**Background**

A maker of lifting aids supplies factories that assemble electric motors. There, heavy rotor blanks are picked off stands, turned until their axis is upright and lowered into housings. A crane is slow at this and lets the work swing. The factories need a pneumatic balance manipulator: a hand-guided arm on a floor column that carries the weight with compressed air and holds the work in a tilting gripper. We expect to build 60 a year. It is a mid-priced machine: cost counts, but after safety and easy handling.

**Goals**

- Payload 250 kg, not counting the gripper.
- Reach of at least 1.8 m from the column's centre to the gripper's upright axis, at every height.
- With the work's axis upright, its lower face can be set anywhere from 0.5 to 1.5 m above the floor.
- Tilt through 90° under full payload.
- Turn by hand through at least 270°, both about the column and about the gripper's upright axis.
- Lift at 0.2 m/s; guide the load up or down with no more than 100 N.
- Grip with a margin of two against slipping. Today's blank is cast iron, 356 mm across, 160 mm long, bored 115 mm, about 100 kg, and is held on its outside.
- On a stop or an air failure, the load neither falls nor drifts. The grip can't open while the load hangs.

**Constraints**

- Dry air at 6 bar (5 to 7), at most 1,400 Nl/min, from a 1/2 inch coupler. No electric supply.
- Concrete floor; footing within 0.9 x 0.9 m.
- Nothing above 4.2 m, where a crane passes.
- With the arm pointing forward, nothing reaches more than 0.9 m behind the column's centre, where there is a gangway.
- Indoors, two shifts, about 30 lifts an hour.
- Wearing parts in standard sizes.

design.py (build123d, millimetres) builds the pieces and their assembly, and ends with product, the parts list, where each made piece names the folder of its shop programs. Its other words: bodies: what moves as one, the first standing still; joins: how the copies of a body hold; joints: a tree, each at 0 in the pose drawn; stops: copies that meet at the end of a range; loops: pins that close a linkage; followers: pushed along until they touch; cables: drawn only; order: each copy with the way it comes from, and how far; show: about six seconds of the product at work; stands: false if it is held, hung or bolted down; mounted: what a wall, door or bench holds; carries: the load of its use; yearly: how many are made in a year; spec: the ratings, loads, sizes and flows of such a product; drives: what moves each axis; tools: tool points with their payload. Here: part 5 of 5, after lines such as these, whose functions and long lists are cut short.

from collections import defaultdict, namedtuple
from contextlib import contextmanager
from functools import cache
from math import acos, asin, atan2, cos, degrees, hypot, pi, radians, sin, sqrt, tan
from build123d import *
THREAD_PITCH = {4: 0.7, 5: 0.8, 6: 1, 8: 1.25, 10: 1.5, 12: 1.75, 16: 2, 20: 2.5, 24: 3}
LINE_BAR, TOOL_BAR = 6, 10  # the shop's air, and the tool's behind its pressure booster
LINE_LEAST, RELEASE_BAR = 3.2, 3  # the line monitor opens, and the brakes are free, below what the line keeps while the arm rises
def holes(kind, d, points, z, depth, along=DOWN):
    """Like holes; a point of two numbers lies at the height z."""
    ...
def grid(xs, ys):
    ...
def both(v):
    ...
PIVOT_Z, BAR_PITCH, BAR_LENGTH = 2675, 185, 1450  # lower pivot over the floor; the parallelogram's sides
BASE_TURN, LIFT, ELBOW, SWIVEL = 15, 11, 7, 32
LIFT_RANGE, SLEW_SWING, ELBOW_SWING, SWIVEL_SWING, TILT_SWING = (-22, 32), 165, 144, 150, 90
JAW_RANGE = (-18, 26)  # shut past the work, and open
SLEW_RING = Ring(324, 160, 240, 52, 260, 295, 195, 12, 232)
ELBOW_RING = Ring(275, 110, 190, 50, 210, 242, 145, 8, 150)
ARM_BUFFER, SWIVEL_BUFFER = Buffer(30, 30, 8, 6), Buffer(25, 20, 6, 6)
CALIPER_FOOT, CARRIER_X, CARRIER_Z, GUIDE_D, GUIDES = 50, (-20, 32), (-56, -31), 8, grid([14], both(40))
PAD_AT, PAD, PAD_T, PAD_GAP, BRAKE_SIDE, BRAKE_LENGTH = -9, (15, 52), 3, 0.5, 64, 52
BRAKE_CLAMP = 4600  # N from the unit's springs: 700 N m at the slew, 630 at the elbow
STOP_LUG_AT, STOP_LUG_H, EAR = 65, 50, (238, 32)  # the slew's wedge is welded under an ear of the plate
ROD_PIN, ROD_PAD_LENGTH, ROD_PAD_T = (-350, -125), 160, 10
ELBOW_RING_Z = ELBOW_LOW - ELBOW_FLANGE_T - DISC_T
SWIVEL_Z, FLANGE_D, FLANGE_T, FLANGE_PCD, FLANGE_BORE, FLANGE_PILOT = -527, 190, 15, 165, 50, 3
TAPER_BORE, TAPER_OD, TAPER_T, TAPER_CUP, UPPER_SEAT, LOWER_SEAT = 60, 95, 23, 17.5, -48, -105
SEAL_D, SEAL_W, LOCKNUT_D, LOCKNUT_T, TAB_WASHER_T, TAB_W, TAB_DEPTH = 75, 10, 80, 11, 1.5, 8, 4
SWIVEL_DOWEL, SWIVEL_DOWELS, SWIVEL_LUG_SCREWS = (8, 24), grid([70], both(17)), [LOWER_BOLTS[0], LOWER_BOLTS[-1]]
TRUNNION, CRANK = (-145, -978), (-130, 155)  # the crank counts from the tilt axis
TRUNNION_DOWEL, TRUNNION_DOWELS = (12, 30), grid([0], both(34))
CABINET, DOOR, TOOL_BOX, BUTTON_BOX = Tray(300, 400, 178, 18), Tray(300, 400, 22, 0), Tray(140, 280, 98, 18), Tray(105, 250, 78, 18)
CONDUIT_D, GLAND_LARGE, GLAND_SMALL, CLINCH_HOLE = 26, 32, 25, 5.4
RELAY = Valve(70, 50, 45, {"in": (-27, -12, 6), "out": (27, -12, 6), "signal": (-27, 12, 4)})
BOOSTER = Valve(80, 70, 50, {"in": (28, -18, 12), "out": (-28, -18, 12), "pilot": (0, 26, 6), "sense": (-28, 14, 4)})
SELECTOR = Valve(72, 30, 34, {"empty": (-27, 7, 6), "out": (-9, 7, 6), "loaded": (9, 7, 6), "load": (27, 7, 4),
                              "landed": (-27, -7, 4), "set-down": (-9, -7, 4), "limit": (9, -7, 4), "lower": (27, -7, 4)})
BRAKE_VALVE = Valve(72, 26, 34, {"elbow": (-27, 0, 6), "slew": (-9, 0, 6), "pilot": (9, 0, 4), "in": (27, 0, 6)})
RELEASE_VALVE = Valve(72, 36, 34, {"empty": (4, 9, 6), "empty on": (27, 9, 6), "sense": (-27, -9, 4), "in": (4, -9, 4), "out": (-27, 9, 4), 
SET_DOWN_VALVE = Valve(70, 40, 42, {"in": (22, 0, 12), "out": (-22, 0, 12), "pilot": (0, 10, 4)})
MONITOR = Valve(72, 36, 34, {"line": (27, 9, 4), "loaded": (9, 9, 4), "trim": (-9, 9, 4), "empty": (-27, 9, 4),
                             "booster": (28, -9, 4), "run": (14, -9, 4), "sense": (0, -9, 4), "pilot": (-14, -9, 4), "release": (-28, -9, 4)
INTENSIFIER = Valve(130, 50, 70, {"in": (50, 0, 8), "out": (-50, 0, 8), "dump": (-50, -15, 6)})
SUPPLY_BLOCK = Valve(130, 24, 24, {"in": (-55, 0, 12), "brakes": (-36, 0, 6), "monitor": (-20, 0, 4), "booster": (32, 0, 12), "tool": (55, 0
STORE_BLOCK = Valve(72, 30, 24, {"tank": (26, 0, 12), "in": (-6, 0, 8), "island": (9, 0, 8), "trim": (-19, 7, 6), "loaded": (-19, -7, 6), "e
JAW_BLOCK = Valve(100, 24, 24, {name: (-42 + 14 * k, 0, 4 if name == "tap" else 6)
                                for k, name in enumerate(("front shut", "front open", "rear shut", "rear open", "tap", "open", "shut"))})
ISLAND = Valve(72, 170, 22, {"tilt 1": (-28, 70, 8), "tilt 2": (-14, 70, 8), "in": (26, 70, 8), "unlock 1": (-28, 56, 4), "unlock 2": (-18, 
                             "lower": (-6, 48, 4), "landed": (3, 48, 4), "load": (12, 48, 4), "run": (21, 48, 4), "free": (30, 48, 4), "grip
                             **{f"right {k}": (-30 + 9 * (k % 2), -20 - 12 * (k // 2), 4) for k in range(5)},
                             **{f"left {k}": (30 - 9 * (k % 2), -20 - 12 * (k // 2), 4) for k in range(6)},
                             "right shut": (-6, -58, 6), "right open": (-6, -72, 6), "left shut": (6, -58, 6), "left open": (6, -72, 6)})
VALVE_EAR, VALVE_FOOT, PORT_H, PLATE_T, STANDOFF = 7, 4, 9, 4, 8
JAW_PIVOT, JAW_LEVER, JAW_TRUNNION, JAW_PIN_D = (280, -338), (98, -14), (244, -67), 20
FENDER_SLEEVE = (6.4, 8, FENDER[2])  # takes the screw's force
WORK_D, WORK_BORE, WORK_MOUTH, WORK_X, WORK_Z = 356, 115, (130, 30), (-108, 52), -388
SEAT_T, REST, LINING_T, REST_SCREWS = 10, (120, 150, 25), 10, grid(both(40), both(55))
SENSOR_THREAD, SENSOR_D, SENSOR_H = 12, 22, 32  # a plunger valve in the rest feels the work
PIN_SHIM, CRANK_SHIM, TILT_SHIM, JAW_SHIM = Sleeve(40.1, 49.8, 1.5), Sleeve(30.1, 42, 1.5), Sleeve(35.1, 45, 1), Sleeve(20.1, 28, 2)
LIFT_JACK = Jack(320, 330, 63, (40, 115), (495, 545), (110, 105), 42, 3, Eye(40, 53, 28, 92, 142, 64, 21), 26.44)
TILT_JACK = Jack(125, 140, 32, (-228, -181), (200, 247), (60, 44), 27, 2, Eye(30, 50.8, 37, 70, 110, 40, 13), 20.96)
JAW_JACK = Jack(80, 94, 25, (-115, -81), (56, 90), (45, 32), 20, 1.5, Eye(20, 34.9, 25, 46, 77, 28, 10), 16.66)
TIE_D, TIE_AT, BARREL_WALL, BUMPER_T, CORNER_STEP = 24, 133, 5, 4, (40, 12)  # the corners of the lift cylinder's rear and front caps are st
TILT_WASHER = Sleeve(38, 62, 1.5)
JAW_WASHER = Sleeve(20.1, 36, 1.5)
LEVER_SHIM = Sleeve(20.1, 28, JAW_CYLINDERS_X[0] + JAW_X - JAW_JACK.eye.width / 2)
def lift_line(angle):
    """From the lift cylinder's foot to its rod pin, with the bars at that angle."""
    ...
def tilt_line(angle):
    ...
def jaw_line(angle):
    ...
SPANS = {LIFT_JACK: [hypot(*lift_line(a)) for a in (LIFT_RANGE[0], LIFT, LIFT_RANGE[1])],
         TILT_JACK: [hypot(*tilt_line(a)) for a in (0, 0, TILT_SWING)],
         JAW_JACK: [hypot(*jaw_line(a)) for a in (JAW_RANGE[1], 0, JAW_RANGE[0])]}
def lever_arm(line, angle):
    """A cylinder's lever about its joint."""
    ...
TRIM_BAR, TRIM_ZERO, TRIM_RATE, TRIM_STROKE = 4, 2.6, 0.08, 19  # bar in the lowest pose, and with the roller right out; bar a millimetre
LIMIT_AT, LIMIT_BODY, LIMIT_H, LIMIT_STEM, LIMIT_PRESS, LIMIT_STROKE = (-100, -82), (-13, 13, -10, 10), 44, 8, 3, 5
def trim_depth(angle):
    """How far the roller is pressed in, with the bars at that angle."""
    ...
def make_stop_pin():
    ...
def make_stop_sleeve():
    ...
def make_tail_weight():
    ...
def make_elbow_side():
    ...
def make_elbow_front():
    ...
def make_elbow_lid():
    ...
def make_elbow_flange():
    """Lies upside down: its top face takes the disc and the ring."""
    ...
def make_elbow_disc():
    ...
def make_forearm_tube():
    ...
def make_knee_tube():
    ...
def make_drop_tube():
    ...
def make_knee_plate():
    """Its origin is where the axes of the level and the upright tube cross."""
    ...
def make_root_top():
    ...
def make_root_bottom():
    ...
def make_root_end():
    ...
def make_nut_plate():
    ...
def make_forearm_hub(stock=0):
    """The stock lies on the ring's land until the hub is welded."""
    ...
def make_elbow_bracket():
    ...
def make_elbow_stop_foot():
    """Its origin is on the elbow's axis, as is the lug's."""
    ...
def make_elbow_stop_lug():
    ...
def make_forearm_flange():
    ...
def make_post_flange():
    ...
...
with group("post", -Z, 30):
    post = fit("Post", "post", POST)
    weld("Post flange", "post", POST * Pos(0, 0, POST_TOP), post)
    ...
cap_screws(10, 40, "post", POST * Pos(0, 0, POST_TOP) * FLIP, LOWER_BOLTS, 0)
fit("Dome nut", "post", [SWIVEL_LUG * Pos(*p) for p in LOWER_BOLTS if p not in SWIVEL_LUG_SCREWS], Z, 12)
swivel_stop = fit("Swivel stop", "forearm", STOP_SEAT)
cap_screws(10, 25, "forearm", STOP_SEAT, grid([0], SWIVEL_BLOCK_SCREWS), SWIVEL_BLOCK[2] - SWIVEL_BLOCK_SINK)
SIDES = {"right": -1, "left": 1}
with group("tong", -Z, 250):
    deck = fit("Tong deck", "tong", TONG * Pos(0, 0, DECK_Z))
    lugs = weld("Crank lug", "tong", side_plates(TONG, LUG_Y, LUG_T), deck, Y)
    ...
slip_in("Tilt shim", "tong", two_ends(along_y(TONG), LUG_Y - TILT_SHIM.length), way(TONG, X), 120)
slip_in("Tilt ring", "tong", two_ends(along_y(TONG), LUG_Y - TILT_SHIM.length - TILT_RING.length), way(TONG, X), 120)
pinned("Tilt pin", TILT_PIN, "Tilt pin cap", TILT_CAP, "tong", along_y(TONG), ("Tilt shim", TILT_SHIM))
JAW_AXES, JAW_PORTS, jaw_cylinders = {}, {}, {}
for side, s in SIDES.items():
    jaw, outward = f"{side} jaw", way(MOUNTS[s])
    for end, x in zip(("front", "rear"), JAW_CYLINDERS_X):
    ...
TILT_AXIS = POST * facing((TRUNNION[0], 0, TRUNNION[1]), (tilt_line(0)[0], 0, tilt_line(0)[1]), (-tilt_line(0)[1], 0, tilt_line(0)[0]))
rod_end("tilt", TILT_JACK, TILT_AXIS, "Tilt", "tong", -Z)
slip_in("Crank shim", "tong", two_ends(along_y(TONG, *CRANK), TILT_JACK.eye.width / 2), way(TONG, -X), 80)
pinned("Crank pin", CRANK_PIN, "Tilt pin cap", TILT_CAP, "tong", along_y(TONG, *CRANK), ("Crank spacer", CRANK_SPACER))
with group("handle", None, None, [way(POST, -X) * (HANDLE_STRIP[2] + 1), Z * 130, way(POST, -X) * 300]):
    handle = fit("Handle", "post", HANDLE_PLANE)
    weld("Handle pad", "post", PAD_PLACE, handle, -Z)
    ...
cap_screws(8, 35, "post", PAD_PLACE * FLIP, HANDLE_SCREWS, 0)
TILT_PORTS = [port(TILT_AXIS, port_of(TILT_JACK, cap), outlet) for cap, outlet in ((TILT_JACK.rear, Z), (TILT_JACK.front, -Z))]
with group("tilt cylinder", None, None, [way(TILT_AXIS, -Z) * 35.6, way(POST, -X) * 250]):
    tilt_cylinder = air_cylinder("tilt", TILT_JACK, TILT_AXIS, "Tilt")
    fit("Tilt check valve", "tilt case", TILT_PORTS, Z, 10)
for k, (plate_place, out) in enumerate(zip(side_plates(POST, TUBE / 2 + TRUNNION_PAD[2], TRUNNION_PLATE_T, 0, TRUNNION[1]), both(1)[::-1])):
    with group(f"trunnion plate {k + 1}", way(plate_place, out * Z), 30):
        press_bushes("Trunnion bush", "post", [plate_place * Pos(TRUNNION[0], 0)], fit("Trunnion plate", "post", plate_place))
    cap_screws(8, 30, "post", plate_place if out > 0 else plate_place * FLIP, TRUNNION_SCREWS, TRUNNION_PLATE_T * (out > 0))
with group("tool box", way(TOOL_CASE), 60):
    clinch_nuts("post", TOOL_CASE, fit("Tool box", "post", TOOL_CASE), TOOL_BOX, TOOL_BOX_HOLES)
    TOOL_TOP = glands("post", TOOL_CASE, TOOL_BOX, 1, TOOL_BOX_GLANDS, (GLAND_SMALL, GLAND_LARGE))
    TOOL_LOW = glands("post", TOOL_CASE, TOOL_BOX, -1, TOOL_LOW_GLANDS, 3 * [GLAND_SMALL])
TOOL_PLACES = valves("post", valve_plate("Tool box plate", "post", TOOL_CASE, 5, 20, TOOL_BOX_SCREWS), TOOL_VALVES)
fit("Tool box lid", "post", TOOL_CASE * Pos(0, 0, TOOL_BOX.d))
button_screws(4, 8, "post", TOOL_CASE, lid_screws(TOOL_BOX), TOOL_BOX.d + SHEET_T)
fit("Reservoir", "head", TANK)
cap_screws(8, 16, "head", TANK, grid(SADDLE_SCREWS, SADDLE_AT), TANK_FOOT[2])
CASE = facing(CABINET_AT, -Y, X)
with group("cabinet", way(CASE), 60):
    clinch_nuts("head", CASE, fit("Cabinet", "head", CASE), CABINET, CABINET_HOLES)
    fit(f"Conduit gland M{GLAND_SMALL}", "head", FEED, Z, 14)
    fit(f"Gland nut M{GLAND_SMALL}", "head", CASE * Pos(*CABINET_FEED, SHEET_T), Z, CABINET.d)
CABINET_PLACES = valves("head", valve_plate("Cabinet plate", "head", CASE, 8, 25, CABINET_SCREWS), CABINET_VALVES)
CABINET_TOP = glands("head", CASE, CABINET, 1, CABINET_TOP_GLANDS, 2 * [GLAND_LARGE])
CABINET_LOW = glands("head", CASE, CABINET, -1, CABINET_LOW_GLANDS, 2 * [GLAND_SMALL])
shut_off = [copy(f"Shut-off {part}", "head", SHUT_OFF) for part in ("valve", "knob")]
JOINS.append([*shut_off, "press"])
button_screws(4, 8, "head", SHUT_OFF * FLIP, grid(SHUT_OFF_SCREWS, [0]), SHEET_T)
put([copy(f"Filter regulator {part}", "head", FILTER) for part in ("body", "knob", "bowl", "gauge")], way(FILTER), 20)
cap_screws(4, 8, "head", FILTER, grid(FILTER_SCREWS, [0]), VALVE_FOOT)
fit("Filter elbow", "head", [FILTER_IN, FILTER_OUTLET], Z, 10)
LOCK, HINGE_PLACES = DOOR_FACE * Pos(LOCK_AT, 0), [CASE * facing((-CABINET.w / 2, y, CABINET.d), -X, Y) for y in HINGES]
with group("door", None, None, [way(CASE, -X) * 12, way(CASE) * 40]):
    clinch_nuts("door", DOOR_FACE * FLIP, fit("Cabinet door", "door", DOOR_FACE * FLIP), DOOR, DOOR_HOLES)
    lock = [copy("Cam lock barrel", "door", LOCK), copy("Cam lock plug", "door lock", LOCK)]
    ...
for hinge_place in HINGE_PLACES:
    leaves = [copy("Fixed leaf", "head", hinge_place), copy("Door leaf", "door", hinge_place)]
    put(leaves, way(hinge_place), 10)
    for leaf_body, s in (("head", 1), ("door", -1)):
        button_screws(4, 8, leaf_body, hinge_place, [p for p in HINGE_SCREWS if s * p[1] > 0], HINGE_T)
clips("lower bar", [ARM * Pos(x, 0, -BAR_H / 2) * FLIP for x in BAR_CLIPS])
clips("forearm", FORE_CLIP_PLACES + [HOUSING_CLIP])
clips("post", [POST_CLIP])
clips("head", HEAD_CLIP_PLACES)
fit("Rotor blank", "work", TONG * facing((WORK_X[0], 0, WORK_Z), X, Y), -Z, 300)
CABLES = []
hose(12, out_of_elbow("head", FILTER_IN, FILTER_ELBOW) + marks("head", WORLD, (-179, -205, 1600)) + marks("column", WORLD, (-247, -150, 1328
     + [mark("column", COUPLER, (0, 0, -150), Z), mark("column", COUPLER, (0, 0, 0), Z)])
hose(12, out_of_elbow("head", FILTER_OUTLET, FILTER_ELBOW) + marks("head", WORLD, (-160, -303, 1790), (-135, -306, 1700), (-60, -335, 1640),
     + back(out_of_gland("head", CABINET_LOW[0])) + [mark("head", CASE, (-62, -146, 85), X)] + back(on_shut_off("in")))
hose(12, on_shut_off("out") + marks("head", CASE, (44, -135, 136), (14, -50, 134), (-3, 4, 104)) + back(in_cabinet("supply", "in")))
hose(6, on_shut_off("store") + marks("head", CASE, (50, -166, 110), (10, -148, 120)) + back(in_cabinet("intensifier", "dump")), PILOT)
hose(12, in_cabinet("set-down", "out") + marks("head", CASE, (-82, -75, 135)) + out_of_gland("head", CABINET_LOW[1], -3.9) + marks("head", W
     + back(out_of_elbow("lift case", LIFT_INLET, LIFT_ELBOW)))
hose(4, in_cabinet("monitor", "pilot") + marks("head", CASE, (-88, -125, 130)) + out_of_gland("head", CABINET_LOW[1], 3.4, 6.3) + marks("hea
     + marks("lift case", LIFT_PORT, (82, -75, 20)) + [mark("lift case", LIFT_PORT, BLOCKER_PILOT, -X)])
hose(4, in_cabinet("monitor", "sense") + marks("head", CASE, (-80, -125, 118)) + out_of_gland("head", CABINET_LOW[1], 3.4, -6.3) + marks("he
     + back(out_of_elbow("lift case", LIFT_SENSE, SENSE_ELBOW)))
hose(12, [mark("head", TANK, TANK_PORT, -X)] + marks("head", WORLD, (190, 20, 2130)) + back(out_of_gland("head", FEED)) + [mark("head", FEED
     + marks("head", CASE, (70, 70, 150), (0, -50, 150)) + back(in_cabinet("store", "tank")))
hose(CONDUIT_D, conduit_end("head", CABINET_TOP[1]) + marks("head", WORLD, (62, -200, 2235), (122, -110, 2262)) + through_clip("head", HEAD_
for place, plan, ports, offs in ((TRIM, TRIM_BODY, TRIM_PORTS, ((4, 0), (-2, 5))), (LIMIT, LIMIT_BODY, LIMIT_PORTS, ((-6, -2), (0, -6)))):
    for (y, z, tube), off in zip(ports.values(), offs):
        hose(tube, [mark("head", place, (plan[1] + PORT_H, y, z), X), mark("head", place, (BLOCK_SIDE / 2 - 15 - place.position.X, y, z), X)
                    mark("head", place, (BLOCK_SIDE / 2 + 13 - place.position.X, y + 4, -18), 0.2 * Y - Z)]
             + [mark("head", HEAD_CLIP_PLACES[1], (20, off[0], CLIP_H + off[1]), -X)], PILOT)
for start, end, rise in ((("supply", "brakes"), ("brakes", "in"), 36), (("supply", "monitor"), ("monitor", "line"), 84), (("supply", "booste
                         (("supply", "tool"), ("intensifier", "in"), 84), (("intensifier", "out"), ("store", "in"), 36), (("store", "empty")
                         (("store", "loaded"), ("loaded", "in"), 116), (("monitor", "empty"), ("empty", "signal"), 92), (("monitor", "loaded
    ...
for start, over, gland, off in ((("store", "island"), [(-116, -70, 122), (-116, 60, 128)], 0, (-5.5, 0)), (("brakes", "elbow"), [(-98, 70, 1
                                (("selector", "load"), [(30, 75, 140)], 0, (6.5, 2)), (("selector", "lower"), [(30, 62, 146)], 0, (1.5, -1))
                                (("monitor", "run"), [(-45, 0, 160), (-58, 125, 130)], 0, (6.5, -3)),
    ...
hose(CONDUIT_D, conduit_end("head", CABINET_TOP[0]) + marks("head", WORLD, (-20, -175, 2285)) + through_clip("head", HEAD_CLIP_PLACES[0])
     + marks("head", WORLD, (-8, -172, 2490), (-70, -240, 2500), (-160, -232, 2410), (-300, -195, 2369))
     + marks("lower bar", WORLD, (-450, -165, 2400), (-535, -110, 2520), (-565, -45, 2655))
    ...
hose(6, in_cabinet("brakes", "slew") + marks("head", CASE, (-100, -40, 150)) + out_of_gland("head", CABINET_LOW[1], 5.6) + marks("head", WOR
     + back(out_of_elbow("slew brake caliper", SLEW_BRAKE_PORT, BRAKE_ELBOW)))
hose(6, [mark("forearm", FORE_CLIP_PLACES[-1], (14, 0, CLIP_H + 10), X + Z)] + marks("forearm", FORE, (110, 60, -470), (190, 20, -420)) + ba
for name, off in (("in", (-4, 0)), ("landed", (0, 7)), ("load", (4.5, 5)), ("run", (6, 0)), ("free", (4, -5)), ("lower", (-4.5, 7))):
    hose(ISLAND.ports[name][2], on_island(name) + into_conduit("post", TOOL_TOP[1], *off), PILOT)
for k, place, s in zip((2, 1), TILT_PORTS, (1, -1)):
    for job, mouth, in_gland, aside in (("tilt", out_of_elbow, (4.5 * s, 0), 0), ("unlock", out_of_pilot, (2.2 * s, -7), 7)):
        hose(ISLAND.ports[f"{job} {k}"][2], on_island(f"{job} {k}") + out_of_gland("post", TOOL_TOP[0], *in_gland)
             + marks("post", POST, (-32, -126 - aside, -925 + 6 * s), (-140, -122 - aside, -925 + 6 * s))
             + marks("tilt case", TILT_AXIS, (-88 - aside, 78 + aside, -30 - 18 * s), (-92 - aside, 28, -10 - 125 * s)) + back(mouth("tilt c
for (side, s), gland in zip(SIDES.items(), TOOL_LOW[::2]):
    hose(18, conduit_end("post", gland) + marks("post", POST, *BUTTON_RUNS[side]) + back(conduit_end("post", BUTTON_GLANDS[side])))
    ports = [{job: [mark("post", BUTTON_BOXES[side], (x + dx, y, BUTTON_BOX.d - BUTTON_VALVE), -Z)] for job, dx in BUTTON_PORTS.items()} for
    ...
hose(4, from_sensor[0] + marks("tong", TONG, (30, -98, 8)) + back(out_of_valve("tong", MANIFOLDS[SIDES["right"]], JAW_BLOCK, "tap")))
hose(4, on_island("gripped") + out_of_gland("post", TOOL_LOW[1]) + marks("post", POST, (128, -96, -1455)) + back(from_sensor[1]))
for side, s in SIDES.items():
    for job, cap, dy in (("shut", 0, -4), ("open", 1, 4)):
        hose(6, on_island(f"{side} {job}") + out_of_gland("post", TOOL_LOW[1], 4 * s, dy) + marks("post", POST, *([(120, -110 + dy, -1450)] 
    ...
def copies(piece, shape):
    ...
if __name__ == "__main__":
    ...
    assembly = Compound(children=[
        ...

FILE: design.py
        *copies("Lift rod ball", make_rod_ball(LIFT_JACK)),  # Lift rod ball
        *copies("Blocking valve", make_blocking_valve()),  # Blocking valve
        *copies("Bleed knob", make_bleed_knob()),  # Bleed knob
        *copies("Safety valve", make_safety_valve()),  # Safety valve
        *copies("Sense elbow", make_elbow_fitting(SENSE_ELBOW)),  # Sense elbow
        *copies("Lift elbow", make_elbow_fitting(LIFT_ELBOW)),  # Lift elbow
        *copies("Lift silencer", make_silencer()),  # Lift silencer
        *copies("Clevis pin", make_clevis_pin()),  # Clevis pin
        *copies("Rod spacer", make_rod_spacer()),  # Rod spacer
        *copies("Rod end pin", make_rod_end_pin()),  # Rod end pin
        *copies("Weight stud", make_stud(16, -450, 0)),  # Weight stud
        *copies("Tail weight", make_tail_weight()),  # Tail weight
        *copies("Washer M16", make_ring(*WASHER[16])),  # Washer M16
        *copies("Nylon nut", make_nylon_nut()),  # Nylon nut
        *copies("Elbow flange", make_elbow_flange()),  # Elbow flange
        *copies("Elbow side", make_elbow_side()),  # Elbow side
        *copies("Elbow front", make_elbow_front()),  # Elbow front
        *copies("Elbow lid", make_elbow_lid()),  # Elbow lid
        *copies("Forearm tube", make_forearm_tube()),  # Forearm tube
        *copies("Knee tube", make_knee_tube()),  # Knee tube
        *copies("Drop tube", make_drop_tube()),  # Drop tube
        *copies("Knee plate", make_knee_plate()),  # Knee plate
        *copies("Forearm flange", make_forearm_flange()),  # Forearm flange
        *copies("Root top", make_root_top()),  # Root top
        *copies("Root bottom", make_root_bottom()),  # Root bottom
        *copies("Nut plate", make_nut_plate()),  # Nut plate
        *copies("Root end", make_root_end()),  # Root end
        *copies("Elbow stop foot", make_elbow_stop_foot()),  # Elbow stop foot
        *copies("Elbow stop lug", make_elbow_stop_lug()),  # Elbow stop lug
        *copies("Forearm hub", make_forearm_hub()),  # Forearm hub
        *copies("Elbow ring outer", make_outer_ring(ELBOW_RING)),  # Elbow ring outer
        *copies("Elbow ring inner", make_inner_ring(ELBOW_RING)),  # Elbow ring inner
        *copies("Elbow brake disc", make_elbow_disc()),  # Elbow brake disc
        *copies("Stop pin", make_stop_pin()),  # Stop pin
        *copies("Stop sleeve", make_stop_sleeve()),  # Stop sleeve
        *copies("Cap screw M10x50", make_cap_screw(10, 50)),  # Cap screw M10x50
        *copies("Elbow brake bracket", make_elbow_bracket()),  # Elbow brake bracket
        *copies("Swivel housing", make_swivel_housing()),  # Swivel housing
        *copies("Taper bearing cup", make_taper_cup()),  # Taper bearing cup
        *copies("Taper bearing cone", make_taper_cone()),  # Taper bearing cone
        *copies("Lip seal", make_lip_seal()),  # Lip seal
        *copies("Swivel spindle", make_swivel_spindle()),  # Swivel spindle
        *copies("Swivel dowel", make_stud(SWIVEL_DOWEL[0], 0, SWIVEL_DOWEL[1])),  # Swivel dowel
        *copies("Swivel lug", make_swivel_lug()),  # Swivel lug
        *copies("Swivel buffer", make_buffer(SWIVEL_BUFFER)),  # Swivel buffer
        *copies("Tab washer", make_tab_washer()),  # Tab washer
        *copies("Locknut", make_locknut()),  # Locknut
        *copies("Cap screw M10x40", make_cap_screw(10, 40)),  # Cap screw M10x40
        *copies("Dome nut", make_dome_nut()),  # Dome nut

        *copies("Swivel stop", make_swivel_stop()),  # Swivel stop
        *copies("Grease nipple", make_grease_nipple()),  # Grease nipple
        *copies("Post", make_post()),  # Post
        *copies("Post flange", make_post_flange()),  # Post flange
        *copies("Knuckle", make_knuckle()),  # Knuckle
        *copies("Trunnion pad", make_trunnion_pad()),  # Trunnion pad
        *copies("Trunnion dowel", make_stud(TRUNNION_DOWEL[0], 0, TRUNNION_DOWEL[1])),  # Trunnion dowel
        *copies("Handle strip", make_handle_strip()),  # Handle strip
        *copies("Tilt bush", make_bush(*BUSHES["Tilt bush"])),  # Tilt bush
        *copies("Tong deck", make_tong_deck()),  # Tong deck
        *copies("Crank lug", make_crank_lug()),  # Crank lug
        *copies("Crank web", make_crank_web()),  # Crank web
        *copies("Tong frame", make_tong_frame()),  # Tong frame
        *copies("Rest seat", make_rest_seat()),  # Rest seat
        *copies("Shin plate", make_shin_plate()),  # Shin plate
        *copies("Cylinder mount", make_cylinder_mount()),  # Cylinder mount
        *copies("Work rest", make_work_rest()),  # Work rest
        *copies("Rest lining", make_rest_lining()),  # Rest lining
        *copies("Work sensor", make_work_sensor()),  # Work sensor
        *copies("Deck grommet", make_grommet()),  # Deck grommet
        *copies("Fender", make_fender()),  # Fender
        *copies("Fender sleeve", make_ring(*FENDER_SLEEVE)),  # Fender sleeve
        *copies("Washer M6", make_ring(*WASHER[6])),  # Washer M6
        *copies("Button screw M6x25", make_button_screw(6, 25)),  # Button screw M6x25
        *copies("Jaw manifold", make_valve(JAW_BLOCK)),  # Jaw manifold
        *copies("Cap screw M4x12", make_cap_screw(4, 12)),  # Cap screw M4x12
        *copies("Blanking plug", make_blanking_plug()),  # Blanking plug
        *copies("Jaw plate", make_jaw_plate()),  # Jaw plate
        *copies("Jaw shoe", make_jaw_shoe()),  # Jaw shoe
        *copies("Jaw bush", make_bush(*BUSHES["Jaw bush"])),  # Jaw bush
        *copies("Jaw lining", make_jaw_lining()),  # Jaw lining
        *copies("Lining screw", make_sunk_screw(4, 16)),  # Lining screw
        *copies("Jaw sleeve", make_jaw_sleeve()),  # Jaw sleeve
        *copies("Jaw shim", make_ring(*JAW_SHIM)),  # Jaw shim
        *copies("Jaw washer", make_ring(*JAW_WASHER)),  # Jaw washer
        *copies("Jaw pin", make_jaw_pin()),  # Jaw pin
        *copies("Jaw pin cap", make_jaw_pin_cap()),  # Jaw pin cap
        *copies("Button screw M8x20", make_button_screw(8, 20)),  # Button screw M8x20
        *copies("Tilt washer", make_ring(*TILT_WASHER)),  # Tilt washer
        *copies("Tilt ring", make_tilt_ring()),  # Tilt ring
        *copies("Tilt shim", make_ring(*TILT_SHIM)),  # Tilt shim
        *copies("Tilt pin", make_tilt_pin()),  # Tilt pin
        *copies("Tilt pin cap", make_tilt_pin_cap()),  # Tilt pin cap
        *copies("Jaw cylinder barrel", make_barrel(JAW_JACK)),  # Jaw cylinder barrel
        *copies("Jaw cylinder rear cap", make_rear_cap(JAW_JACK)),  # Jaw cylinder rear cap
        *copies("Jaw cylinder front cap", make_front_cap(JAW_JACK)),  # Jaw cylinder front cap
        *copies("Jaw cylinder trunnion", make_trunnion(JAW_JACK)),  # Jaw cylinder trunnion
        *copies("Jaw rod seal", make_rod_seal(JAW_JACK)),  # Jaw rod seal
        *copies("Jaw piston rod", make_piston_rod(JAW_JACK)),  # Jaw piston rod
        *copies("Jaw piston seal", make_piston_seal(JAW_JACK)),  # Jaw piston seal
        *copies("Jaw jam nut", make_jam_nut(JAW_JACK)),  # Jaw jam nut
        *copies("Jaw rod eye", make_rod_eye(JAW_JACK)),  # Jaw rod eye
        *copies("Jaw rod ball", make_rod_ball(JAW_JACK)),  # Jaw rod ball
        *copies("Jaw check valve", make_elbow_fitting(JAW_CHECK)),  # Jaw check valve
        *copies("Jaw elbow", make_elbow_fitting(JAW_ELBOW)),  # Jaw elbow
        *copies("Trunnion foot", make_trunnion_foot()),  # Trunnion foot
        *copies("Foot pivot bush", make_bush(*BUSHES["Foot pivot bush"])),  # Foot pivot bush
        *copies("Lever shim", make_ring(*LEVER_SHIM)),  # Lever shim
        *copies("Lever sleeve", make_lever_sleeve()),  # Lever sleeve
        *copies("Lever spacer", make_lever_spacer()),  # Lever spacer
        *copies("Lever pin", make_lever_pin()),  # Lever pin
        *copies("Tilt rod eye", make_rod_eye(TILT_JACK)),  # Tilt rod eye
        *copies("Tilt rod ball", make_rod_ball(TILT_JACK)),  # Tilt rod ball
        *copies("Crank shim", make_ring(*CRANK_SHIM)),  # Crank shim
        *copies("Crank spacer", make_crank_spacer()),  # Crank spacer
        *copies("Crank pin", make_crank_pin()),  # Crank pin
        *copies("Handle", make_handle()),  # Handle
        *copies("Handle pad", make_handle_pad()),  # Handle pad
        *copies("Handle stub", make_handle_stub()),  # Handle stub
        *copies("Button box", make_button_box()),  # Button box
        *copies("Clinch nut", make_clinch_nut()),  # Clinch nut
        *copies("Tube plug", make_tube_plug()),  # Tube plug
        *copies("Conduit gland M25", make_gland(GLAND_SMALL)),  # Conduit gland M25
        *copies("Gland nut M25", make_nut(GLAND_SMALL, GLAND_SMALL + 7, 6)),  # Gland nut M25
        *copies("Right button lid", make_right_button_lid()),  # Right button lid
        *copies("Button bezel", make_button_bezel()),  # Button bezel
        *copies("Green button", make_button_cap()),  # Green button
        *copies("Button valve", make_button_valve()),  # Button valve
        *copies("Yellow button", make_button_cap()),  # Yellow button
        *copies("Red selector", make_button_cap(knob=True)),  # Red selector
        *copies("Button screw M4x8", make_button_screw(4, 8)),  # Button screw M4x8
        *copies("Left button lid", make_left_button_lid()),  # Left button lid
        *copies("Red button", make_button_cap()),  # Red button
        *copies("Cap screw M8x35", make_cap_screw(8, 35)),  # Cap screw M8x35
        *copies("Tilt cylinder barrel", make_barrel(TILT_JACK)),  # Tilt cylinder barrel
        *copies("Tilt cylinder rear cap", make_rear_cap(TILT_JACK)),  # Tilt cylinder rear cap
        *copies("Tilt cylinder front cap", make_front_cap(TILT_JACK)),  # Tilt cylinder front cap
        *copies("Tilt cylinder trunnion", make_trunnion(TILT_JACK)),  # Tilt cylinder trunnion
        *copies("Tilt rod seal", make_rod_seal(TILT_JACK)),  # Tilt rod seal
        *copies("Tilt piston rod", make_piston_rod(TILT_JACK)),  # Tilt piston rod
        *copies("Tilt piston seal", make_piston_seal(TILT_JACK)),  # Tilt piston seal
        *copies("Tilt jam nut", make_jam_nut(TILT_JACK)),  # Tilt jam nut
        *copies("Tilt check valve", make_elbow_fitting(TILT_CHECK)),  # Tilt check valve
        *copies("Trunnion plate", make_trunnion_plate()),  # Trunnion plate
        *copies("Trunnion bush", make_bush(*BUSHES["Trunnion bush"])),  # Trunnion bush
        *copies("Cap screw M8x30", make_cap_screw(8, 30)),  # Cap screw M8x30
        *copies("Tool box", make_tool_box()),  # Tool box
        *copies("Conduit gland M32", make_gland(GLAND_LARGE)),  # Conduit gland M32
        *copies("Gland nut M32", make_nut(GLAND_LARGE, GLAND_LARGE + 7, 6)),  # Gland nut M32
        *copies("Standoff M5", make_ring(5.3, 10, STANDOFF)),  # Standoff M5
        *copies("Tool box plate", make_tool_box_plate()),  # Tool box plate
        *copies("Cap screw M5x20", make_cap_screw(5, 20)),  # Cap screw M5x20
        *copies("Valve island", make_valve(ISLAND)),  # Valve island
        *copies("Cap screw M4x8", make_cap_screw(4, 8)),  # Cap screw M4x8
        *copies("Tool box lid", make_tool_box_lid()),  # Tool box lid
        *copies("Reservoir", make_reservoir()),  # Reservoir
        *copies("Cap screw M8x16", make_cap_screw(8, 16)),  # Cap screw M8x16
        *copies("Cabinet", make_cabinet()),  # Cabinet
        *copies("Standoff M8", make_ring(8.4, 16, STANDOFF)),  # Standoff M8
        *copies("Cabinet plate", make_cabinet_plate()),  # Cabinet plate
        *copies("Ratio relay", make_valve(RELAY)),  # Ratio relay
        *copies("Release valve", make_valve(RELEASE_VALVE)),  # Release valve
        *copies("Selector valve", make_valve(SELECTOR)),  # Selector valve
        *copies("Brake valve", make_valve(BRAKE_VALVE)),  # Brake valve
        *copies("Supply manifold", make_valve(SUPPLY_BLOCK)),  # Supply manifold
        *copies("Set-down valve", make_valve(SET_DOWN_VALVE)),  # Set-down valve
        *copies("Volume booster", make_valve(BOOSTER)),  # Volume booster
        *copies("Line monitor", make_valve(MONITOR)),  # Line monitor
        *copies("Store manifold", make_valve(STORE_BLOCK)),  # Store manifold
        *copies("Pressure booster", make_valve(INTENSIFIER)),  # Pressure booster
        *copies("Shut-off valve", make_shut_off_valve()),  # Shut-off valve
        *copies("Shut-off knob", make_shut_off_knob()),  # Shut-off knob
        *copies("Filter regulator body", make_filter_body()),  # Filter regulator body
        *copies("Filter regulator knob", make_filter_knob()),  # Filter regulator knob
        *copies("Filter regulator bowl", make_filter_bowl()),  # Filter regulator bowl
        *copies("Filter regulator gauge", make_filter_gauge()),  # Filter regulator gauge
        *copies("Filter elbow", make_elbow_fitting(FILTER_ELBOW)),  # Filter elbow
        *copies("Cabinet door", make_cabinet_door()),  # Cabinet door
        *copies("Cam lock barrel", make_lock_barrel()),  # Cam lock barrel
        *copies("Cam lock plug", make_lock_plug()),  # Cam lock plug
        *copies("Cam lock nut", make_nut(19, 23, 4)),  # Cam lock nut
        *copies("Cam lock tongue", make_lock_tongue()),  # Cam lock tongue
        *copies("Fixed leaf", make_fixed_leaf()),  # Fixed leaf
        *copies("Door leaf", make_door_leaf()),  # Door leaf
        *copies("Conduit clip", make_conduit_clip()),  # Conduit clip
        *copies("Rotor blank", make_workpiece()),  # Rotor blank
    ])

YELLOW, RED, PALE, BLACK = "#f2c80f paint", "#d9321e paint", "#dcddd8 paint", "blackened steel"
S235, S355, C45, CRMO, DC01 = "mild steel S235", "structural steel S355", "steel C45", "alloy steel 42CrMo4", "steel DC01"
MADE = {
    (S235, YELLOW): ["Base plate", "Gusset", "Cabinet saddle", "Trim bracket", "Cheek rib", "Bar cap", "Crush sleeve", "Tail weight", "Elbow lid", "Root end"],
    (S355, YELLOW): ["Column", "Column flange", "Head plate", "Head tube", "Head diaphragm", "Foot rib", "Stop lug", "Head block", "Cheek", "Lower bar", "Upper bar", "Pivot boss", "Bar doubler", "Rod pad",
                     "Rod lug", "Cam seat", "Elbow flange", "Elbow side", "Elbow front", "Forearm tube", "Knee tube", "Drop tube", "Knee plate", "Forearm flange", "Root top", "Root bottom", "Nut plate", "Forearm hub",
                     "Elbow stop foot", "Elbow stop lug"],
    (C45, YELLOW): ["Swivel housing", "Swivel lug"],
    (CRMO, YELLOW): ["Swivel spindle"],
    (S355, RED): ["Post", "Post flange", "Knuckle", "Trunnion pad", "Trunnion plate", "Tong deck", "Crank lug", "Crank web", "Tong frame", "Rest seat", "Shin plate", "Cylinder mount", "Jaw plate",
                  "Slew brake bracket", "Elbow brake bracket", "Handle", "Handle strip"],
    (S235, RED): ["Jaw shoe", "Handle pad", "Handle stub"],
    (DC01, RED): ["Tool box", "Button box"],
    (DC01, PALE): ["Cabinet", "Cabinet door"],
    (DC01, "#eeeeee paint"): ["Tool box lid", "Left button lid", "Right button lid"],
    ("galvanised steel DX51D", "zinc steel"): ["Cabinet plate", "Tool box plate"],
    (C45, "#55575a steel"): ["Slew brake disc", "Elbow brake disc"],
    (CRMO, BLACK): ["Arm pin", "Clevis pin", "Rod end pin", "Tilt pin", "Crank pin", "Jaw pin", "Lever pin", "Stop pin", "Stop sleeve", "Slew stop pin", "Balance cam"],
    (C45, BLACK): ["Main pin cap", "Pin cap", "Tilt pin cap", "Jaw pin cap", "Cheek tie rod", "Tilt ring"],
    (S355, BLACK): ["Bearing spacer", "Pivot sleeve", "Rod spacer", "Crank spacer", "Jaw sleeve", "Lever sleeve", "Lever spacer", "Trunnion foot"],
    (S355, "zinc steel"): ["Swivel stop"],
    (S235, "#b39b5e zinc"): ["Work rest"],
    ("aluminium 5052-H32", "anodised aluminium"): ["Name plate"],
    ("acetal (POM)", "#55585c plastic"): ["Fender"],
    ("rubber NBR", "#8a7350 rubber"): ["Rest lining", "Jaw lining"],
}


def bought(name, material, finish, grams=None, threads=()):
    return {"bought": name, "material": material, "finish": finish, **({"grams": grams} if grams else {}), **({"threads": list(threads)} if threads else {})}


PIPE_PITCH = {9.73: 0.907, 13.16: 1.337, 16.66: 1.337, 20.96: 1.814, 26.44: 1.814}  # G1/8, G1/4, G3/8, G1/2, G3/4


def thread(male, d, z0, z1, pitch=None):
    return {"male": male, "d": d, "pitch": pitch or PIPE_PITCH.get(d) or THREAD_PITCH[d], "from": [0, 0, z0], "to": [0, 0, z1]}


def tapped(hole_list):
    return [{**thread(False, h.d, 0, 0), "from": listed(h.at), "to": listed(Vector(h.at) + Vector(h.along) * h.depth)} for h in hole_list if h.kind == "thread"]


def cylinder_pieces(label, jack, unit, caps, grams):
    eye = f"PTFE-lined female rod end M{jack.thread} x {jack.pitch}, bore {jack.eye.bore}"
    lift_threads = tapped(holes("thread", TIE_D, grid(both(TIE_AT), both(TIE_AT)), TIE_FOOT, TIE_FOOT - jack.rear[0]) + [SENSE_PORT]) if jack == LIFT_JACK else []
    return {f"{label} cylinder barrel": bought(unit, "aluminium", "#dfe1e5 anodised aluminium", grams[0]),
            f"{label} cylinder rear cap": bought(unit, "aluminium", caps, grams[1], tapped([port_of(jack, jack.rear)]) + lift_threads),
            f"{label} cylinder front cap": bought(unit, "aluminium", caps, grams[2], tapped([port_of(jack, jack.front)])),
            f"{label} cylinder {'clevis' if jack == LIFT_JACK else 'trunnion'}": bought(unit, "ductile iron", "#3a3b3e paint", grams[3]),
            f"{label} piston rod": bought(unit, "chromed steel C45, aluminium piston", "chrome", grams[4], [thread(True, jack.thread, *rod_thread(jack), jack.pitch)]),
            f"{label} piston seal": bought(unit, "rubber NBR", "black rubber"),
            f"{label} rod seal": bought(unit, "rubber NBR", "black rubber"),
            f"{label} jam nut": bought(f"thin nut M{jack.thread} x {jack.pitch}", "steel", "zinc steel", None, [thread(False, jack.thread, 0, jack.eye.nut, jack.pitch)]),
            f"{label} rod eye": bought(eye, "steel with PTFE lining", "zinc steel", None, [thread(False, jack.thread, -jack.eye.reach, 1.3 * jack.thread + 4 - jack.eye.reach, jack.pitch)]),
            f"{label} rod ball": bought(eye, "bearing steel", "chrome")}


def fitting(name, elbow, grams, finish="nickel"):
    return bought(name, "brass", finish, grams, [thread(True, elbow.thread, 0, -8)])


LIFT_UNIT = "low-friction tie-rod air cylinder 320 x 326 with rear clevis and stock seals, 48 kN at 6 bar"
SLEW_UNIT, ELBOW_UNIT = "crossed roller bearing, sealed slewing ring 160 x 324 x 56", "crossed roller bearing, sealed slewing ring 110 x 275 x 54"
ROLLER_UNIT, TAPER_UNIT = "sealed cylindrical roller bearing NNF 5008, 40 x 68 x 38", "taper roller bearing 32012, 60 x 95 x 23"
CALIPER_UNIT = f"floating disc brake caliper on guide pins with friction sleeves, spring-applied through a wedge gear, {BRAKE_CLAMP / 1000} kN, released by its air cylinder at {RELEASE_BAR} bar"
FILTER_UNIT, BUTTON_UNIT = "filter regulator G1/2, 5 micron, with gauge", "22 mm panel actuator for an air valve"
LOCK_UNIT, HINGE_UNIT = "quarter-turn cabinet lock M19, with a friction spring of its own", "screw-on cabinet hinge 40 x 40, stops at 105 degrees"
TRIM_UNIT = "roller-plunger precision regulator G1/8, 2.6 to 4.1 bar over 19 mm, with zero screw"
LIMIT_UNIT = "plunger valve 3/2, normally open, spring return, switches after 2 of its 5 mm"
BLOCKER_UNIT = "pilot-operated blocking valve 2/2, normally shut, G3/4 screw-in, with hose-burst valve, and a 1.5 mm hand bleed and a G1/4 port on the cylinder's side"
SHUT_OFF_UNIT = "lockable shut-off and dump valve G1/2, panel mounted, with a second dump port"
BOUGHT = {
    **cylinder_pieces("Lift", LIFT_JACK, LIFT_UNIT, "#8d8f93 paint", (5200, 16500, 13000, 5500, 14500)),
    **cylinder_pieces("Tilt", TILT_JACK, "air cylinder ISO 15552 125 x 285 with stop tube and centre trunnion, 12.3 kN at 10 bar", "#c4c5c3 paint", (2900, 1900, 2200, 1900, 4200)),
    **cylinder_pieces("Jaw", JAW_JACK, "air cylinder ISO 15552 80 x 65 with stop tube and centre trunnion, 5 kN at 10 bar", "#c4c5c3 paint", (650, 650, 750, 550, 1400)),
    "Lift bumper": bought(LIFT_UNIT, "polyurethane rubber", "#c98a2b rubber"),
    "Lift tie rod": bought(LIFT_UNIT, "steel", "zinc steel", None, [thread(True, TIE_D, LIFT_JACK.rear[0], TIE_FOOT)]),
    "Lift end seal": bought(LIFT_UNIT, "rubber NBR", "black rubber"),
    "Lift rod bush": bought(LIFT_UNIT, "bronze", "bronze"),
    "Blocking valve": bought(BLOCKER_UNIT, "aluminium", "anodised aluminium", 260, [thread(True, LIFT_JACK.port, 0, -8)] + tapped([BLOCKER_PORT, SAFETY_PORT])),
    "Shut-off valve": bought(SHUT_OFF_UNIT, "aluminium", "anodised aluminium", 300, tapped(SHUT_OFF_THREADS)),
    "Bleed knob": bought(BLOCKER_UNIT, "POM", "#d23a36 plastic", 3), "Shut-off knob": bought(SHUT_OFF_UNIT, "PA6", "#d23a36 plastic", 11),
    "Safety valve": bought("safety valve G1/4, 8 mm seat, sealed at 3.6 bar", "brass", "brass", 45, [thread(True, SAFETY_PORT.d, 0, -8)]),
    "Sense elbow": fitting("push-in elbow G1/8, 4 mm tube, with a 0.5 mm orifice", SENSE_ELBOW, 10),
    "Lift elbow": fitting("push-in elbow G1/2, 12 mm tube", LIFT_ELBOW, 45, "black plastic"),
    "Lift silencer": bought("exhaust silencer G3/4 on an elbow", "brass", "nickel", 170, [thread(True, LIFT_JACK.port, 0, -8)]),
    "Tilt check valve": fitting("pilot-operated check valve with inlet and exhaust throttles and a bleed screw, G1/2 screw-in, 8 mm tube", TILT_CHECK, 120),
    "Jaw check valve": fitting("pilot-operated check valve with exhaust throttle and bleed screw, G3/8 screw-in, 6 mm tube", JAW_CHECK, 70),
    "Jaw elbow": fitting("push-in exhaust throttle G3/8, 6 mm tube, with a 4 mm branch", JAW_ELBOW, 48),
    "Brake elbow": fitting("push-in elbow G1/8, 6 mm tube", BRAKE_ELBOW, 12),
    "Filter elbow": fitting("push-in elbow G1/2, 12 mm tube", FILTER_ELBOW, 45, "black plastic"),
    "Slew ring outer": bought(SLEW_UNIT, "bearing steel", "ground steel", None, tapped(outer_ring_holes(SLEW_RING))),
    "Slew ring inner": bought(SLEW_UNIT, "bearing steel", "ground steel"),
    "Elbow ring outer": bought(ELBOW_UNIT, "bearing steel", "ground steel", None, tapped(outer_ring_holes(ELBOW_RING))),
    "Elbow ring inner": bought(ELBOW_UNIT, "bearing steel", "ground steel"),
    "Ring plug": {"bought": "ISO4026 M12x12", "finish": BLACK}, "Levelling screw": {"bought": "ISO4026 M16x20", "finish": BLACK},
    **{piece: bought(f"stop buffer {d} x {h}, 95 Shore A, steel faced, M{stud} stud", "polyurethane rubber", "black rubber", grams, [thread(True, stud, 0, -length)])
       for piece, (d, h, stud, length), grams in (("Stop buffer", ARM_BUFFER, 45), ("Swivel buffer", SWIVEL_BUFFER, 25))},
    "Bore circlip": {**bought("bore circlip DIN 472 68 x 2.5, groove 71 x 2.65", "spring steel", "blackened spring steel", 18), "flexible": True},
    "Pivot bearing outer": bought(ROLLER_UNIT, "bearing steel", "ground steel", 250),
    "Pivot bearing inner": bought(ROLLER_UNIT, "bearing steel", "ground steel", 290),
    "Taper bearing cup": bought(TAPER_UNIT, "bearing steel", "ground steel", 190),
    "Taper bearing cone": bought(TAPER_UNIT, "bearing steel", "ground steel", 400),
    "Lip seal": bought("rotary shaft seal 75 x 95 x 10, type A, NBR", "rubber", "black rubber", 58),
    "Locknut": bought("bearing locknut KM12, M60 x 2", "steel", "steel", None, [thread(False, TAPER_BORE, 0, LOCKNUT_T, 2)]),
    "Tab washer": bought("tab washer MB12", "steel", "steel"),
    "Grease nipple": bought("grease nipple M6, DIN 71412 A", "steel", "zinc steel", 3, [thread(True, 6, 0, -5.5)]),
    **{piece: bought("wrapped composite bush %g x %g x %g" % sizes, "steel strip with sintered bronze and PTFE lining", "bronze") for piece, sizes in BUSHES.items()},
    "Jaw washer": bought("composite thrust washer 20 x 36 x 1.5", "steel strip with sintered bronze and PTFE lining", "bronze"),
    "Tilt washer": bought("composite thrust washer 38 x 62 x 1.5", "steel strip with sintered bronze and PTFE lining", "bronze"),
    "Lever shim": bought("shim ring DIN 988 20 x 28 x 1.5", "steel", "steel"),
    "Tilt shim": bought("shim ring DIN 988 35 x 45 x 1", "steel", "steel"),
    "Pin shim": bought("shim ring DIN 988 40 x 50 x 1.5", "steel", "steel"),
    "Crank shim": bought("shim ring DIN 988 30 x 42 x 1.5", "steel", "steel"),
    "Jaw shim": bought("shim ring DIN 988 20 x 28 x 2", "steel", "steel"),
    "Caliper carrier": bought(CALIPER_UNIT, "ductile iron", RED, None, tapped(CARRIER_THREADS)),
    "Caliper body": bought(CALIPER_UNIT, "ductile iron", RED, None, tapped(CALIPER_THREADS)),
    "Caliper cylinder": bought(CALIPER_UNIT, "aluminium", "#dfe1e5 anodised aluminium", 650, tapped([BRAKE_PORT])),
    "Caliper piston": bought(CALIPER_UNIT, "steel with friction lining", "steel", 85),
    "Caliper pad": bought(CALIPER_UNIT, "friction lining", "#3b3632 plastic", 6),
    # The anchors are bonded 170 deep in the concrete; they are drawn only down to the floor
    "Anchor stud": bought("chemical anchor stud M20", "steel", "zinc steel", None, [thread(True, 20, 0, 62)]),
    "Clinch nut": {"bought": "CLINCH M4"}, "Nut M10": {"bought": "ISO4032 M10"}, "Washer M6": {"bought": "ISO7089 M6"},
    "Fender sleeve": bought("spacer sleeve for M6, 8 x 15", "steel", "zinc steel"),
    "Washer M20": {"bought": "ISO7089 M20"}, "Nut M20": {"bought": "ISO4032 M20"}, "Washer M16": {"bought": "ISO7089 M16"}, "Nylon nut": {"bought": "ISO7040 M16"},
    "Weight stud": {"bought": "ROD M16x450"}, "Dome nut": {"bought": "DIN1587 M10"},
    "Cheek dowel": {"bought": "ISO2338 16x35"}, "Trunnion dowel": {"bought": "ISO2338 12x30"}, "Cam dowel": {"bought": "ISO2338 6x20"}, "Swivel dowel": {"bought": "ISO2338 8x24"},
    "Lining screw": {"bought": "ISO10642 M4x16", "finish": "brass"},
    "Eye bolt": bought("eye bolt DIN580 M10", "steel", "zinc steel", None, [thread(True, 10, 0, -17)]),
    "Snap hook": bought("snap hook DIN 5299 C 100 x 10", "steel", "zinc steel"),
    "Lanyard": bought("lanyard of 6 mm cord, cut to length", "polyester cord", "black fabric", 10),
    "Supply coupler": bought("quick coupler for the 1/2 inch air supply", "brass", "nickel", 110),
    "Tube plug": bought("ribbed tube plug 28", "TPE", "#d9321e plastic", 6),
    "Deck grommet": bought("sleeve grommet for a 16 mm hole, bore 12", "rubber", "black rubber", 3),
    "Blanking plug": bought("blanking plug for a 4 mm push-in port", "POM", "white plastic", 0.5),
    "Conduit clip": bought("conduit clip 26", "PA6", "black plastic", 12),
    **{f"Conduit gland M{d}": bought(f"conduit gland M{d} x 1.5", "PA6", "black plastic", d, [thread(True, d, 0, -11, 1.5)]) for d in (GLAND_SMALL, GLAND_LARGE)},
    **{f"Gland nut M{d}": bought(f"gland locknut M{d} x 1.5", "PA6", "black plastic", 5, [thread(False, d, 0, 6, 1.5)]) for d in (GLAND_SMALL, GLAND_LARGE)},
    **{f"Standoff M{d}": bought(f"spacer sleeve for M{d}, 8 long", "steel", "zinc steel") for d in (5, 8)},
    "Trim regulator": bought(TRIM_UNIT, "aluminium", "anodised aluminium", 380),
    "Trim roller": bought(TRIM_UNIT, "steel", "ground steel", 45),
    "Limit valve": bought(LIMIT_UNIT, "aluminium", "anodised aluminium", 60),
    "Limit plunger": bought(LIMIT_UNIT, "steel", "ground steel", 14),
    "Ratio relay": bought("precision regulator with pilot input and adjustable ratio, 0.2 to 0.8, G1/4, with gauge", "aluminium", "#b9bcc0 paint", 480),
    "Volume booster": bought("volume booster G1/2, 1 : 1, high relief, with a port for external sensing", "aluminium", "#b9bcc0 paint", 620),
    "Pressure booster": bought("booster regulator G1/4, 2 : 1, with check valves and twin outlet, set to 10 bar", "aluminium", "#b9bcc0 paint", 850),
    "Selector valve": bought("twin selector valve 2 x 3/2 on one spool, G1/8, air-piloted both ways, detented, with a branch", "aluminium", "anodised aluminium", 180),
    "Brake valve": bought("air-piloted valve 3/2, G1/8, normally shut and vented, with twin outlet", "aluminium", "anodised aluminium", 150),
    "Release valve": bought("differential pressure valve 3/2, open only within 0.1 bar either way, with a through port and twin outlet", "aluminium", "anodised aluminium", 200),
    "Set-down valve": bought("air-piloted valve 3/2, G1/2, normally open, with a fixed exhaust throttle", "aluminium", "#2f5fa8 paint", 320),
    "Line monitor": bought(f"triple pressure sequence valve 3/2, open above {LINE_LEAST}, 2.4 and 0.6 bar, with branches", "aluminium", "anodised aluminium", 220),
    "Reservoir": bought("air reservoir 5 l, 16 bar, with feet, safety valve, drain cock and 12 mm push-in elbow", "aluminium", YELLOW, 1900),
    "Supply manifold": bought("push-in manifold with a non-return valve, two ports before it and two behind", "aluminium", "anodised aluminium", 190),
    "Store manifold": bought("push-in manifold, one gallery, 6 ports", "aluminium", "anodised aluminium", 130),
    "Jaw manifold": bought("push-in manifold, two galleries, and a tap", "aluminium", "anodised aluminium", 130),
    "Valve island": bought("air-piloted valve island, 10 bar: 5/3 tilt valve with closed centre, latching 5/2 grip valve behind a non-return valve, 9 bar sequence valve, two-hand valve and logic elements",
                           "aluminium", "anodised aluminium", 860),
    "Work sensor": bought("miniature plunger valve 3/2, M12 barrel, 4 mm push-in", "brass", "nickel", 70, [thread(True, SENSOR_THREAD, 0, -REST[2] + 2)]),
    "Filter regulator body": bought(FILTER_UNIT, "aluminium", "#8fa3c4 paint", 330, tapped(FILTER_PORTS)),
    "Filter regulator knob": bought(FILTER_UNIT, "POM", "black plastic", 45),
    "Filter regulator bowl": bought(FILTER_UNIT, "aluminium", "anodised aluminium", 110),
    "Filter regulator gauge": bought(FILTER_UNIT, "PC", "white plastic", 20),
    "Fixed leaf": bought(HINGE_UNIT, "steel", PALE), "Door leaf": bought(HINGE_UNIT, "steel", PALE),
    "Cam lock barrel": bought(LOCK_UNIT, "zinc", "black paint", 45, [thread(True, 19, 0, -16, 1)]),
    "Cam lock nut": bought(LOCK_UNIT, "steel", "zinc steel", 6, [thread(False, 19, 0, 4, 1)]),
    "Cam lock plug": bought(LOCK_UNIT, "zinc", "black paint", 16, tapped(LOCK_THREAD)),
    "Cam lock tongue": bought(LOCK_UNIT, "steel", "zinc steel", 11),
    "Button bezel": bought(BUTTON_UNIT, "PA6", "#e8e4d4 plastic", 10, [thread(True, 22, 0, -16, 1)]),
    **{piece: bought(BUTTON_UNIT, "PA6", f"{colour} plastic", 4) for piece, colour in
       (("Green button", "#1d8a4c"), ("Yellow button", "#e0b020"), ("Red button", "#d23a36"), ("Red selector", "#d23a36"))},
    "Button valve": bought("panel air valve 3/2, 4 mm push-in", "POM", "#3a3b3e plastic", 40, [thread(False, 22, 0, -16, 1)]),
    "Rotor blank": {**bought("rotor blank 356 x 160, the work", "cast iron", "#8e8780 paint"), "prop": True},
    **SCREWS,
}


def hinge(name, on, moves, frame, axis, span=None, **more):
    return {"name": name, "type": "hinge", "on": on, "moves": moves, "at": listed(frame.position), "axis": listed(way(frame, axis)), **({"range": list(span)} if span else {}), **more}


def slide(name, on, moves, frame, axis, span, **more):
    return {**hinge(name, on, moves, frame, axis, span, **more), "type": "slide"}

def cylinder_joints(name, on, jack, frame):
    stroke = [round(span - SPANS[jack][1], 2) for span in SPANS[jack][::2]]
    return [hinge(f"{name} swing", on, f"{name} case", frame, Y), slide(f"{name} stroke", f"{name} case", f"{name} rod", frame, Z, stroke)]


def loop(first, second, frame):
    return {"between": [first, second], "at": listed(frame.position), "axis": listed(way(frame, Y))}


def drive(joint, by, force, lever, speed):
    """Peak is what the air gives on the shortest lever that the load meets; rated is 65 % of it, which leaves the rest for seals and speeding up."""
    return {"joint": joint, "by": by, "rated": round(0.65 * force * lever, -1), "peak": round(force * lever, -1), "speed": speed}


def thrust(bore, bar):
    return pi * bore ** 2 / 4 * bar / 10


def filling(jack, frame, fitting_place, elbow, bar):
    """Air from a cylinder's rear fitting to the room behind its piston."""
    return {"of": "air", "bar": bar, "in": listed(point(fitting_place, elbow.reach - 2, 0, elbow.high)), "out": listed(point(frame, 0, 0, jack.rear[1])), "bore": elbow.tube - 2.5}


SLEW_SPAN = [BASE_TURN - STOP_LUG_AT + a for a in both(SLEW_SWING)]
ELBOW_SPAN, SWIVEL_SPAN = [a - ELBOW for a in both(ELBOW_SWING)], [a - SWIVEL for a in both(SWIVEL_SWING)]
TRIM_SPAN, LIMIT_SPAN = [round(trim_depth(LIFT) - depth, 2) for depth in (TRIM_STROKE, 0)], (-LIMIT_STROKE, 0)
BRAKES = (("slew brake", "head", SLEW_CALIPER, slew_brake), ("elbow brake", "forearm", ELBOW_CALIPER, elbow_brake))
for joint, span, pairs in (("slew", SLEW_SPAN, [[buffer, slew_stop[0]] for buffer in slew_buffers]), ("elbow", ELBOW_SPAN, [[buffer, elbow_stop[0]] for buffer in elbow_buffers]),
                           ("swivel", SWIVEL_SPAN, [[buffer, swivel_stop[0]] for buffer in swivel_buffers]), ("trim", TRIM_SPAN, 2 * [trim[::-1]]), ("limit", LIMIT_SPAN, 2 * [limit[::-1]]),
                           ("door lock", (0, LOCK_SWING), 2 * [lock[::-1]]), ("door", (DOOR_SWING,), [leaves[::-1]])):
    STOPS.extend({"joint": joint, "at": at, "between": pair} for at, pair in zip(span, pairs))

product = {
    "name": "Pneumatic balance manipulator, 250 kg",
    "yearly": 60,
    "pieces": {**{piece: {"folder": piece.lower().replace(" ", "_"), "material": material, "finish": finish} for (material, finish), pieces in MADE.items() for piece in pieces}, **BOUGHT},
    "bodies": dict(BODIES),
    "joins": JOINS,
    "joints": [
        hinge("slew", "column", "head", SLEW, Z, SLEW_SPAN),
        hinge("lift", "head", "lower bar", ARM, Y, [a - LIFT for a in LIFT_RANGE]),
        hinge("upper bar", "head", "upper bar", UPPER, Y),
        hinge("level", "lower bar", "elbow head", HEAD, Y),
        hinge("elbow", "elbow head", "forearm", FORE * Pos(0, 0, ELBOW_RING_Z), Z, ELBOW_SPAN),
        hinge("swivel", "forearm", "post", SPINDLE, Z, SWIVEL_SPAN),
        hinge("tilt", "post", "tong", TONG, -Y, (0, TILT_SWING)),
        *[hinge(f"{side} jaw", "tong", f"{side} jaw", TONG * Pos(0, s * JAW_PIVOT[0], JAW_PIVOT[1]), s * X, JAW_RANGE) for side, s in SIDES.items()],
        *cylinder_joints("lift", "head", LIFT_JACK, LIFT_AXIS),
        *cylinder_joints("tilt", "post", TILT_JACK, TILT_AXIS),
        *[joint for name, frame in JAW_AXES.items() for joint in cylinder_joints(name, "tong", JAW_JACK, frame)],
        *[slide(f"{name} float", on, f"{name} caliper", frame * Pos(*GUIDES[0]), Z, both(PAD_GAP), holds_by=parts[:2]) for name, on, frame, parts in BRAKES],
        *[slide(name, f"{name} caliper", f"{name} pad", frame * Pos(*PUSH_RODS[0]), Z, (0, 2 * PAD_GAP), after={f"{name} float": -PAD_GAP}) for name, _, frame, _ in BRAKES],
        slide("trim", "head", "trim roller", TRIM, Z, TRIM_SPAN),
        slide("limit", "head", "limit plunger", LIMIT, Z, LIMIT_SPAN),
        hinge("door", "head", "door", CASE * Pos(-CABINET.w / 2 - HINGE_AXIS, 0, CABINET.d), -Y, (0, DOOR_SWING), after={"door lock": LOCK_SWING}),
        hinge("door lock", "door", "door lock", LOCK, Z, (0, LOCK_SWING), holds_by=lock),
        # The jaws clamp the work, and it comes away only once they open
        slide("work", "tong", "work", TONG * Pos(0, 0, WORK_Z), -X, (0, 300), loose=True),
    ],
    "stops": STOPS,
    # The valves' own springs press roller and plunger on
    "followers": [{"joint": "trim", "between": [trim[1], balance_cam[0]], "toward": 1}, {"joint": "limit", "between": [limit[1], lower_bar[0]], "toward": 1}],
    "loops": [loop("upper bar", "elbow head", HEAD * Pos(0, 0, BAR_PITCH)), loop("lift rod", "lower bar", ARM * Pos(ROD_PIN[0], 0, ROD_PIN[1])),
              loop("tilt rod", "tong", TONG * Pos(CRANK[0], 0, CRANK[1])),
              *[loop(f"{name} rod", f"{name.split()[0]} jaw", frame * Pos(0, 0, SPANS[JAW_JACK][1])) for name, frame in JAW_AXES.items()]],
    "drives": [drive("lift", lift_cylinder, thrust(LIFT_JACK.bore, LINE_BAR), lever_arm(lift_line, LIFT_RANGE[0]) / 1000, 12),
               drive("tilt", tilt_cylinder, thrust(TILT_JACK.bore, TOOL_BAR), lever_arm(tilt_line, TILT_SWING) / 1000, 20),
               # Two cylinders push each jaw: the rating is that of both, and only the front one is named
               *[drive(f"{side} jaw", jaw_cylinders[f"{side} front"], 2 * thrust(JAW_JACK.bore, TOOL_BAR), lever_arm(jaw_line, 0) / 1000, 25) for side in SIDES],
               *[drive(name, [parts[2], parts[4]], BRAKE_CLAMP, 1, 5) for name, _, _, parts in BRAKES]],
    "tools": [{"on": work_rest[0], "at": listed(point(TONG, 0, 0, WORK_Z)), "payload_kg": 250}],
    # Supply: dry air at 6 bar (5 to 7), 1400 Nl/min at most, by a 12 mm hose from the coupler through the filter regulator and the shut-off valve to the manifold. Nothing is electric.
    #   Brake valve and line monitor are fed before the manifold's non-return valve, both boosters behind it.
    # Store: the pressure booster keeps the 5 l reservoir at 10 bar. It feeds the island (8 mm, in the long conduit), the trim regulator (6 mm, in the short one) and both ratio relays.
    # Lift: the trim regulator gives 4 to 2.7 bar from the lowest to the highest pose, by way of the line monitor. One relay scales this for the empty tool (0.39),
    #   the other is set to the work that the machine is tooled for (0.55 for this blank, 0.78 at 250 kg; its knob ends at 0.8).
    #   The selector passes one of them to the volume booster, which feeds the cylinder through the set-down valve, a 12 mm hose and the blocking valve in the cylinder's port.
    #   The booster senses the cylinder itself, by a 4 mm tube from a port of its own in the rear cap, and so makes up what the hose loses (0.5 to 0.8 bar at 0.3 m/s).
    #   A 0.2 mm bleed from its outlet to its sense port stands in for a pinched tube, and fills an empty cylinder gently.
    #   The safety valve (3.6 bar) is on the cylinder's side of the blocking valve. The rod side breathes through its silencer.
    # Loaded and empty: the selector stays in its detent without any signal. A pulse of "load" sets it, and only "landed" sets it back.
    #   While it is set, "lower" turns the set-down valve, which shuts the booster off and vents the cylinder through its throttle: the work sinks at 50 mm/s.
    #   "Lower" becomes "landed" through the limit valve (the arm is off its lower bumper) and the release valve (the sense tube shows the empty pressure,
    #   neither more nor less), so that something else bears the work. A lost tube or a shut blocking valve gives no signal.
    # Air loss: "run" reaches the blocking valve, by a 4 mm tube, only through the line monitor: the line must stand above 3.2 bar, the trim above 2.4 and the sense tube above 0.6.
    #   If one of them or that tube fails, the blocking valve shuts the cylinder in, while the store still holds the balance. A burst hose shuts it too.
    #   The red knob on the blocking valve then lets the arm down at 14 mm/s, and the bleed screws of the jaws' check valves free the work once it stands.
    # Service: the shut-off valve vents manifold, island and store, and takes a padlock. The red knob lowers the arm onto its bumper and empties the cylinder;
    #   the bleed screws empty the others, with the tong hanging down. Afterwards "tilt back" is pressed first, to fill the tilt cylinder's rod side.
    # Brakes: springs close them, and air opens them while "free" is on: a 6 mm tube from the brake valve to each caliper. They close when the supply or a tube fails.
    # Tilt: the island's 5/3 valve with its closed centre, and two 8 mm tubes. Both ports have a check valve, which a 4 mm tube unlocks only while a tilt button and "run" are on,
    #   so both sides stay filled. Their throttles pass 0.15 l/(s bar) in and 0.5 out: 20 degrees a second at most with any load, and a halt within 1 degree.
    # Jaws: the island's 5/2 valve, two 6 mm tubes to each side's manifold, and from there two to each cylinder.
    #   The port that shuts a jaw has a check valve screwed into it, which only pressure on the opposite port opens, by a 4 mm tube.
    # Signals, 4 mm, in the long conduit: load and lower (to the selector), run (to the line monitor), free (to the brake valve), landed (from the release valve).
    # Buttons: a 4 mm supply to each box, and a 4 mm signal from each button to the island. Gripping needs a button of each box.
    #   "Load" (the balance button) and the tilt of the work need "gripped": the work sensor is pressed, and the jaws have 9 bar. Its loss under load acts as the stop.
    #   The release button gives "lower" for as long as it is held and "run" is on; the jaws open once "landed" has stood for half a second.
    # The stop vents "run" and "free": the lift is blocked, both brakes close, and the check valves hold tilt and jaws.
    # At the lower stop, work that is tilted level hangs 444 over the floor: it is taken from a stand of 480 or more.
    # A conduit is drawn as one hose, and the tubes that run on inside it end at its mouths
    "cables": CABLES,
    "order": ORDER,
    "show": [{"move": {"lift": 14, "tilt": 90}, "seconds": 1.8}, {"move": {"slew": 45, "elbow": -55, "swivel": 40}, "seconds": 1.8},
             {"move": {"lift": -12, "tilt": 0}, "seconds": 1.5}, {"move": {"lift": -31.8}, "seconds": 1.1}, {"move": {"left jaw": 26, "right jaw": 26}, "seconds": 0.7}],
    "carries": [{"on": ["Jaw shoe-1", "Jaw shoe-2"], "newtons": 2450}],
    "stands": False,
    "mounted": base_plate + anchors,
    "spec": {"grams": 740000,
             "mates": [["Filter regulator body-1", "G1/2"], ["Swivel spindle-1", f"PCD {FLANGE_PCD}"]],
             "loads": [{"in": lift_cylinder[0], "bar": LINE_BAR}],
             "flows": [filling(LIFT_JACK, LIFT_AXIS, LIFT_INLET, LIFT_ELBOW, LINE_BAR), filling(TILT_JACK, TILT_AXIS, TILT_PORTS[0], TILT_CHECK, TOOL_BAR),
                       filling(JAW_JACK, JAW_AXES["right front"], JAW_PORTS["right front"][0], JAW_ELBOW, TOOL_BAR)]},
}
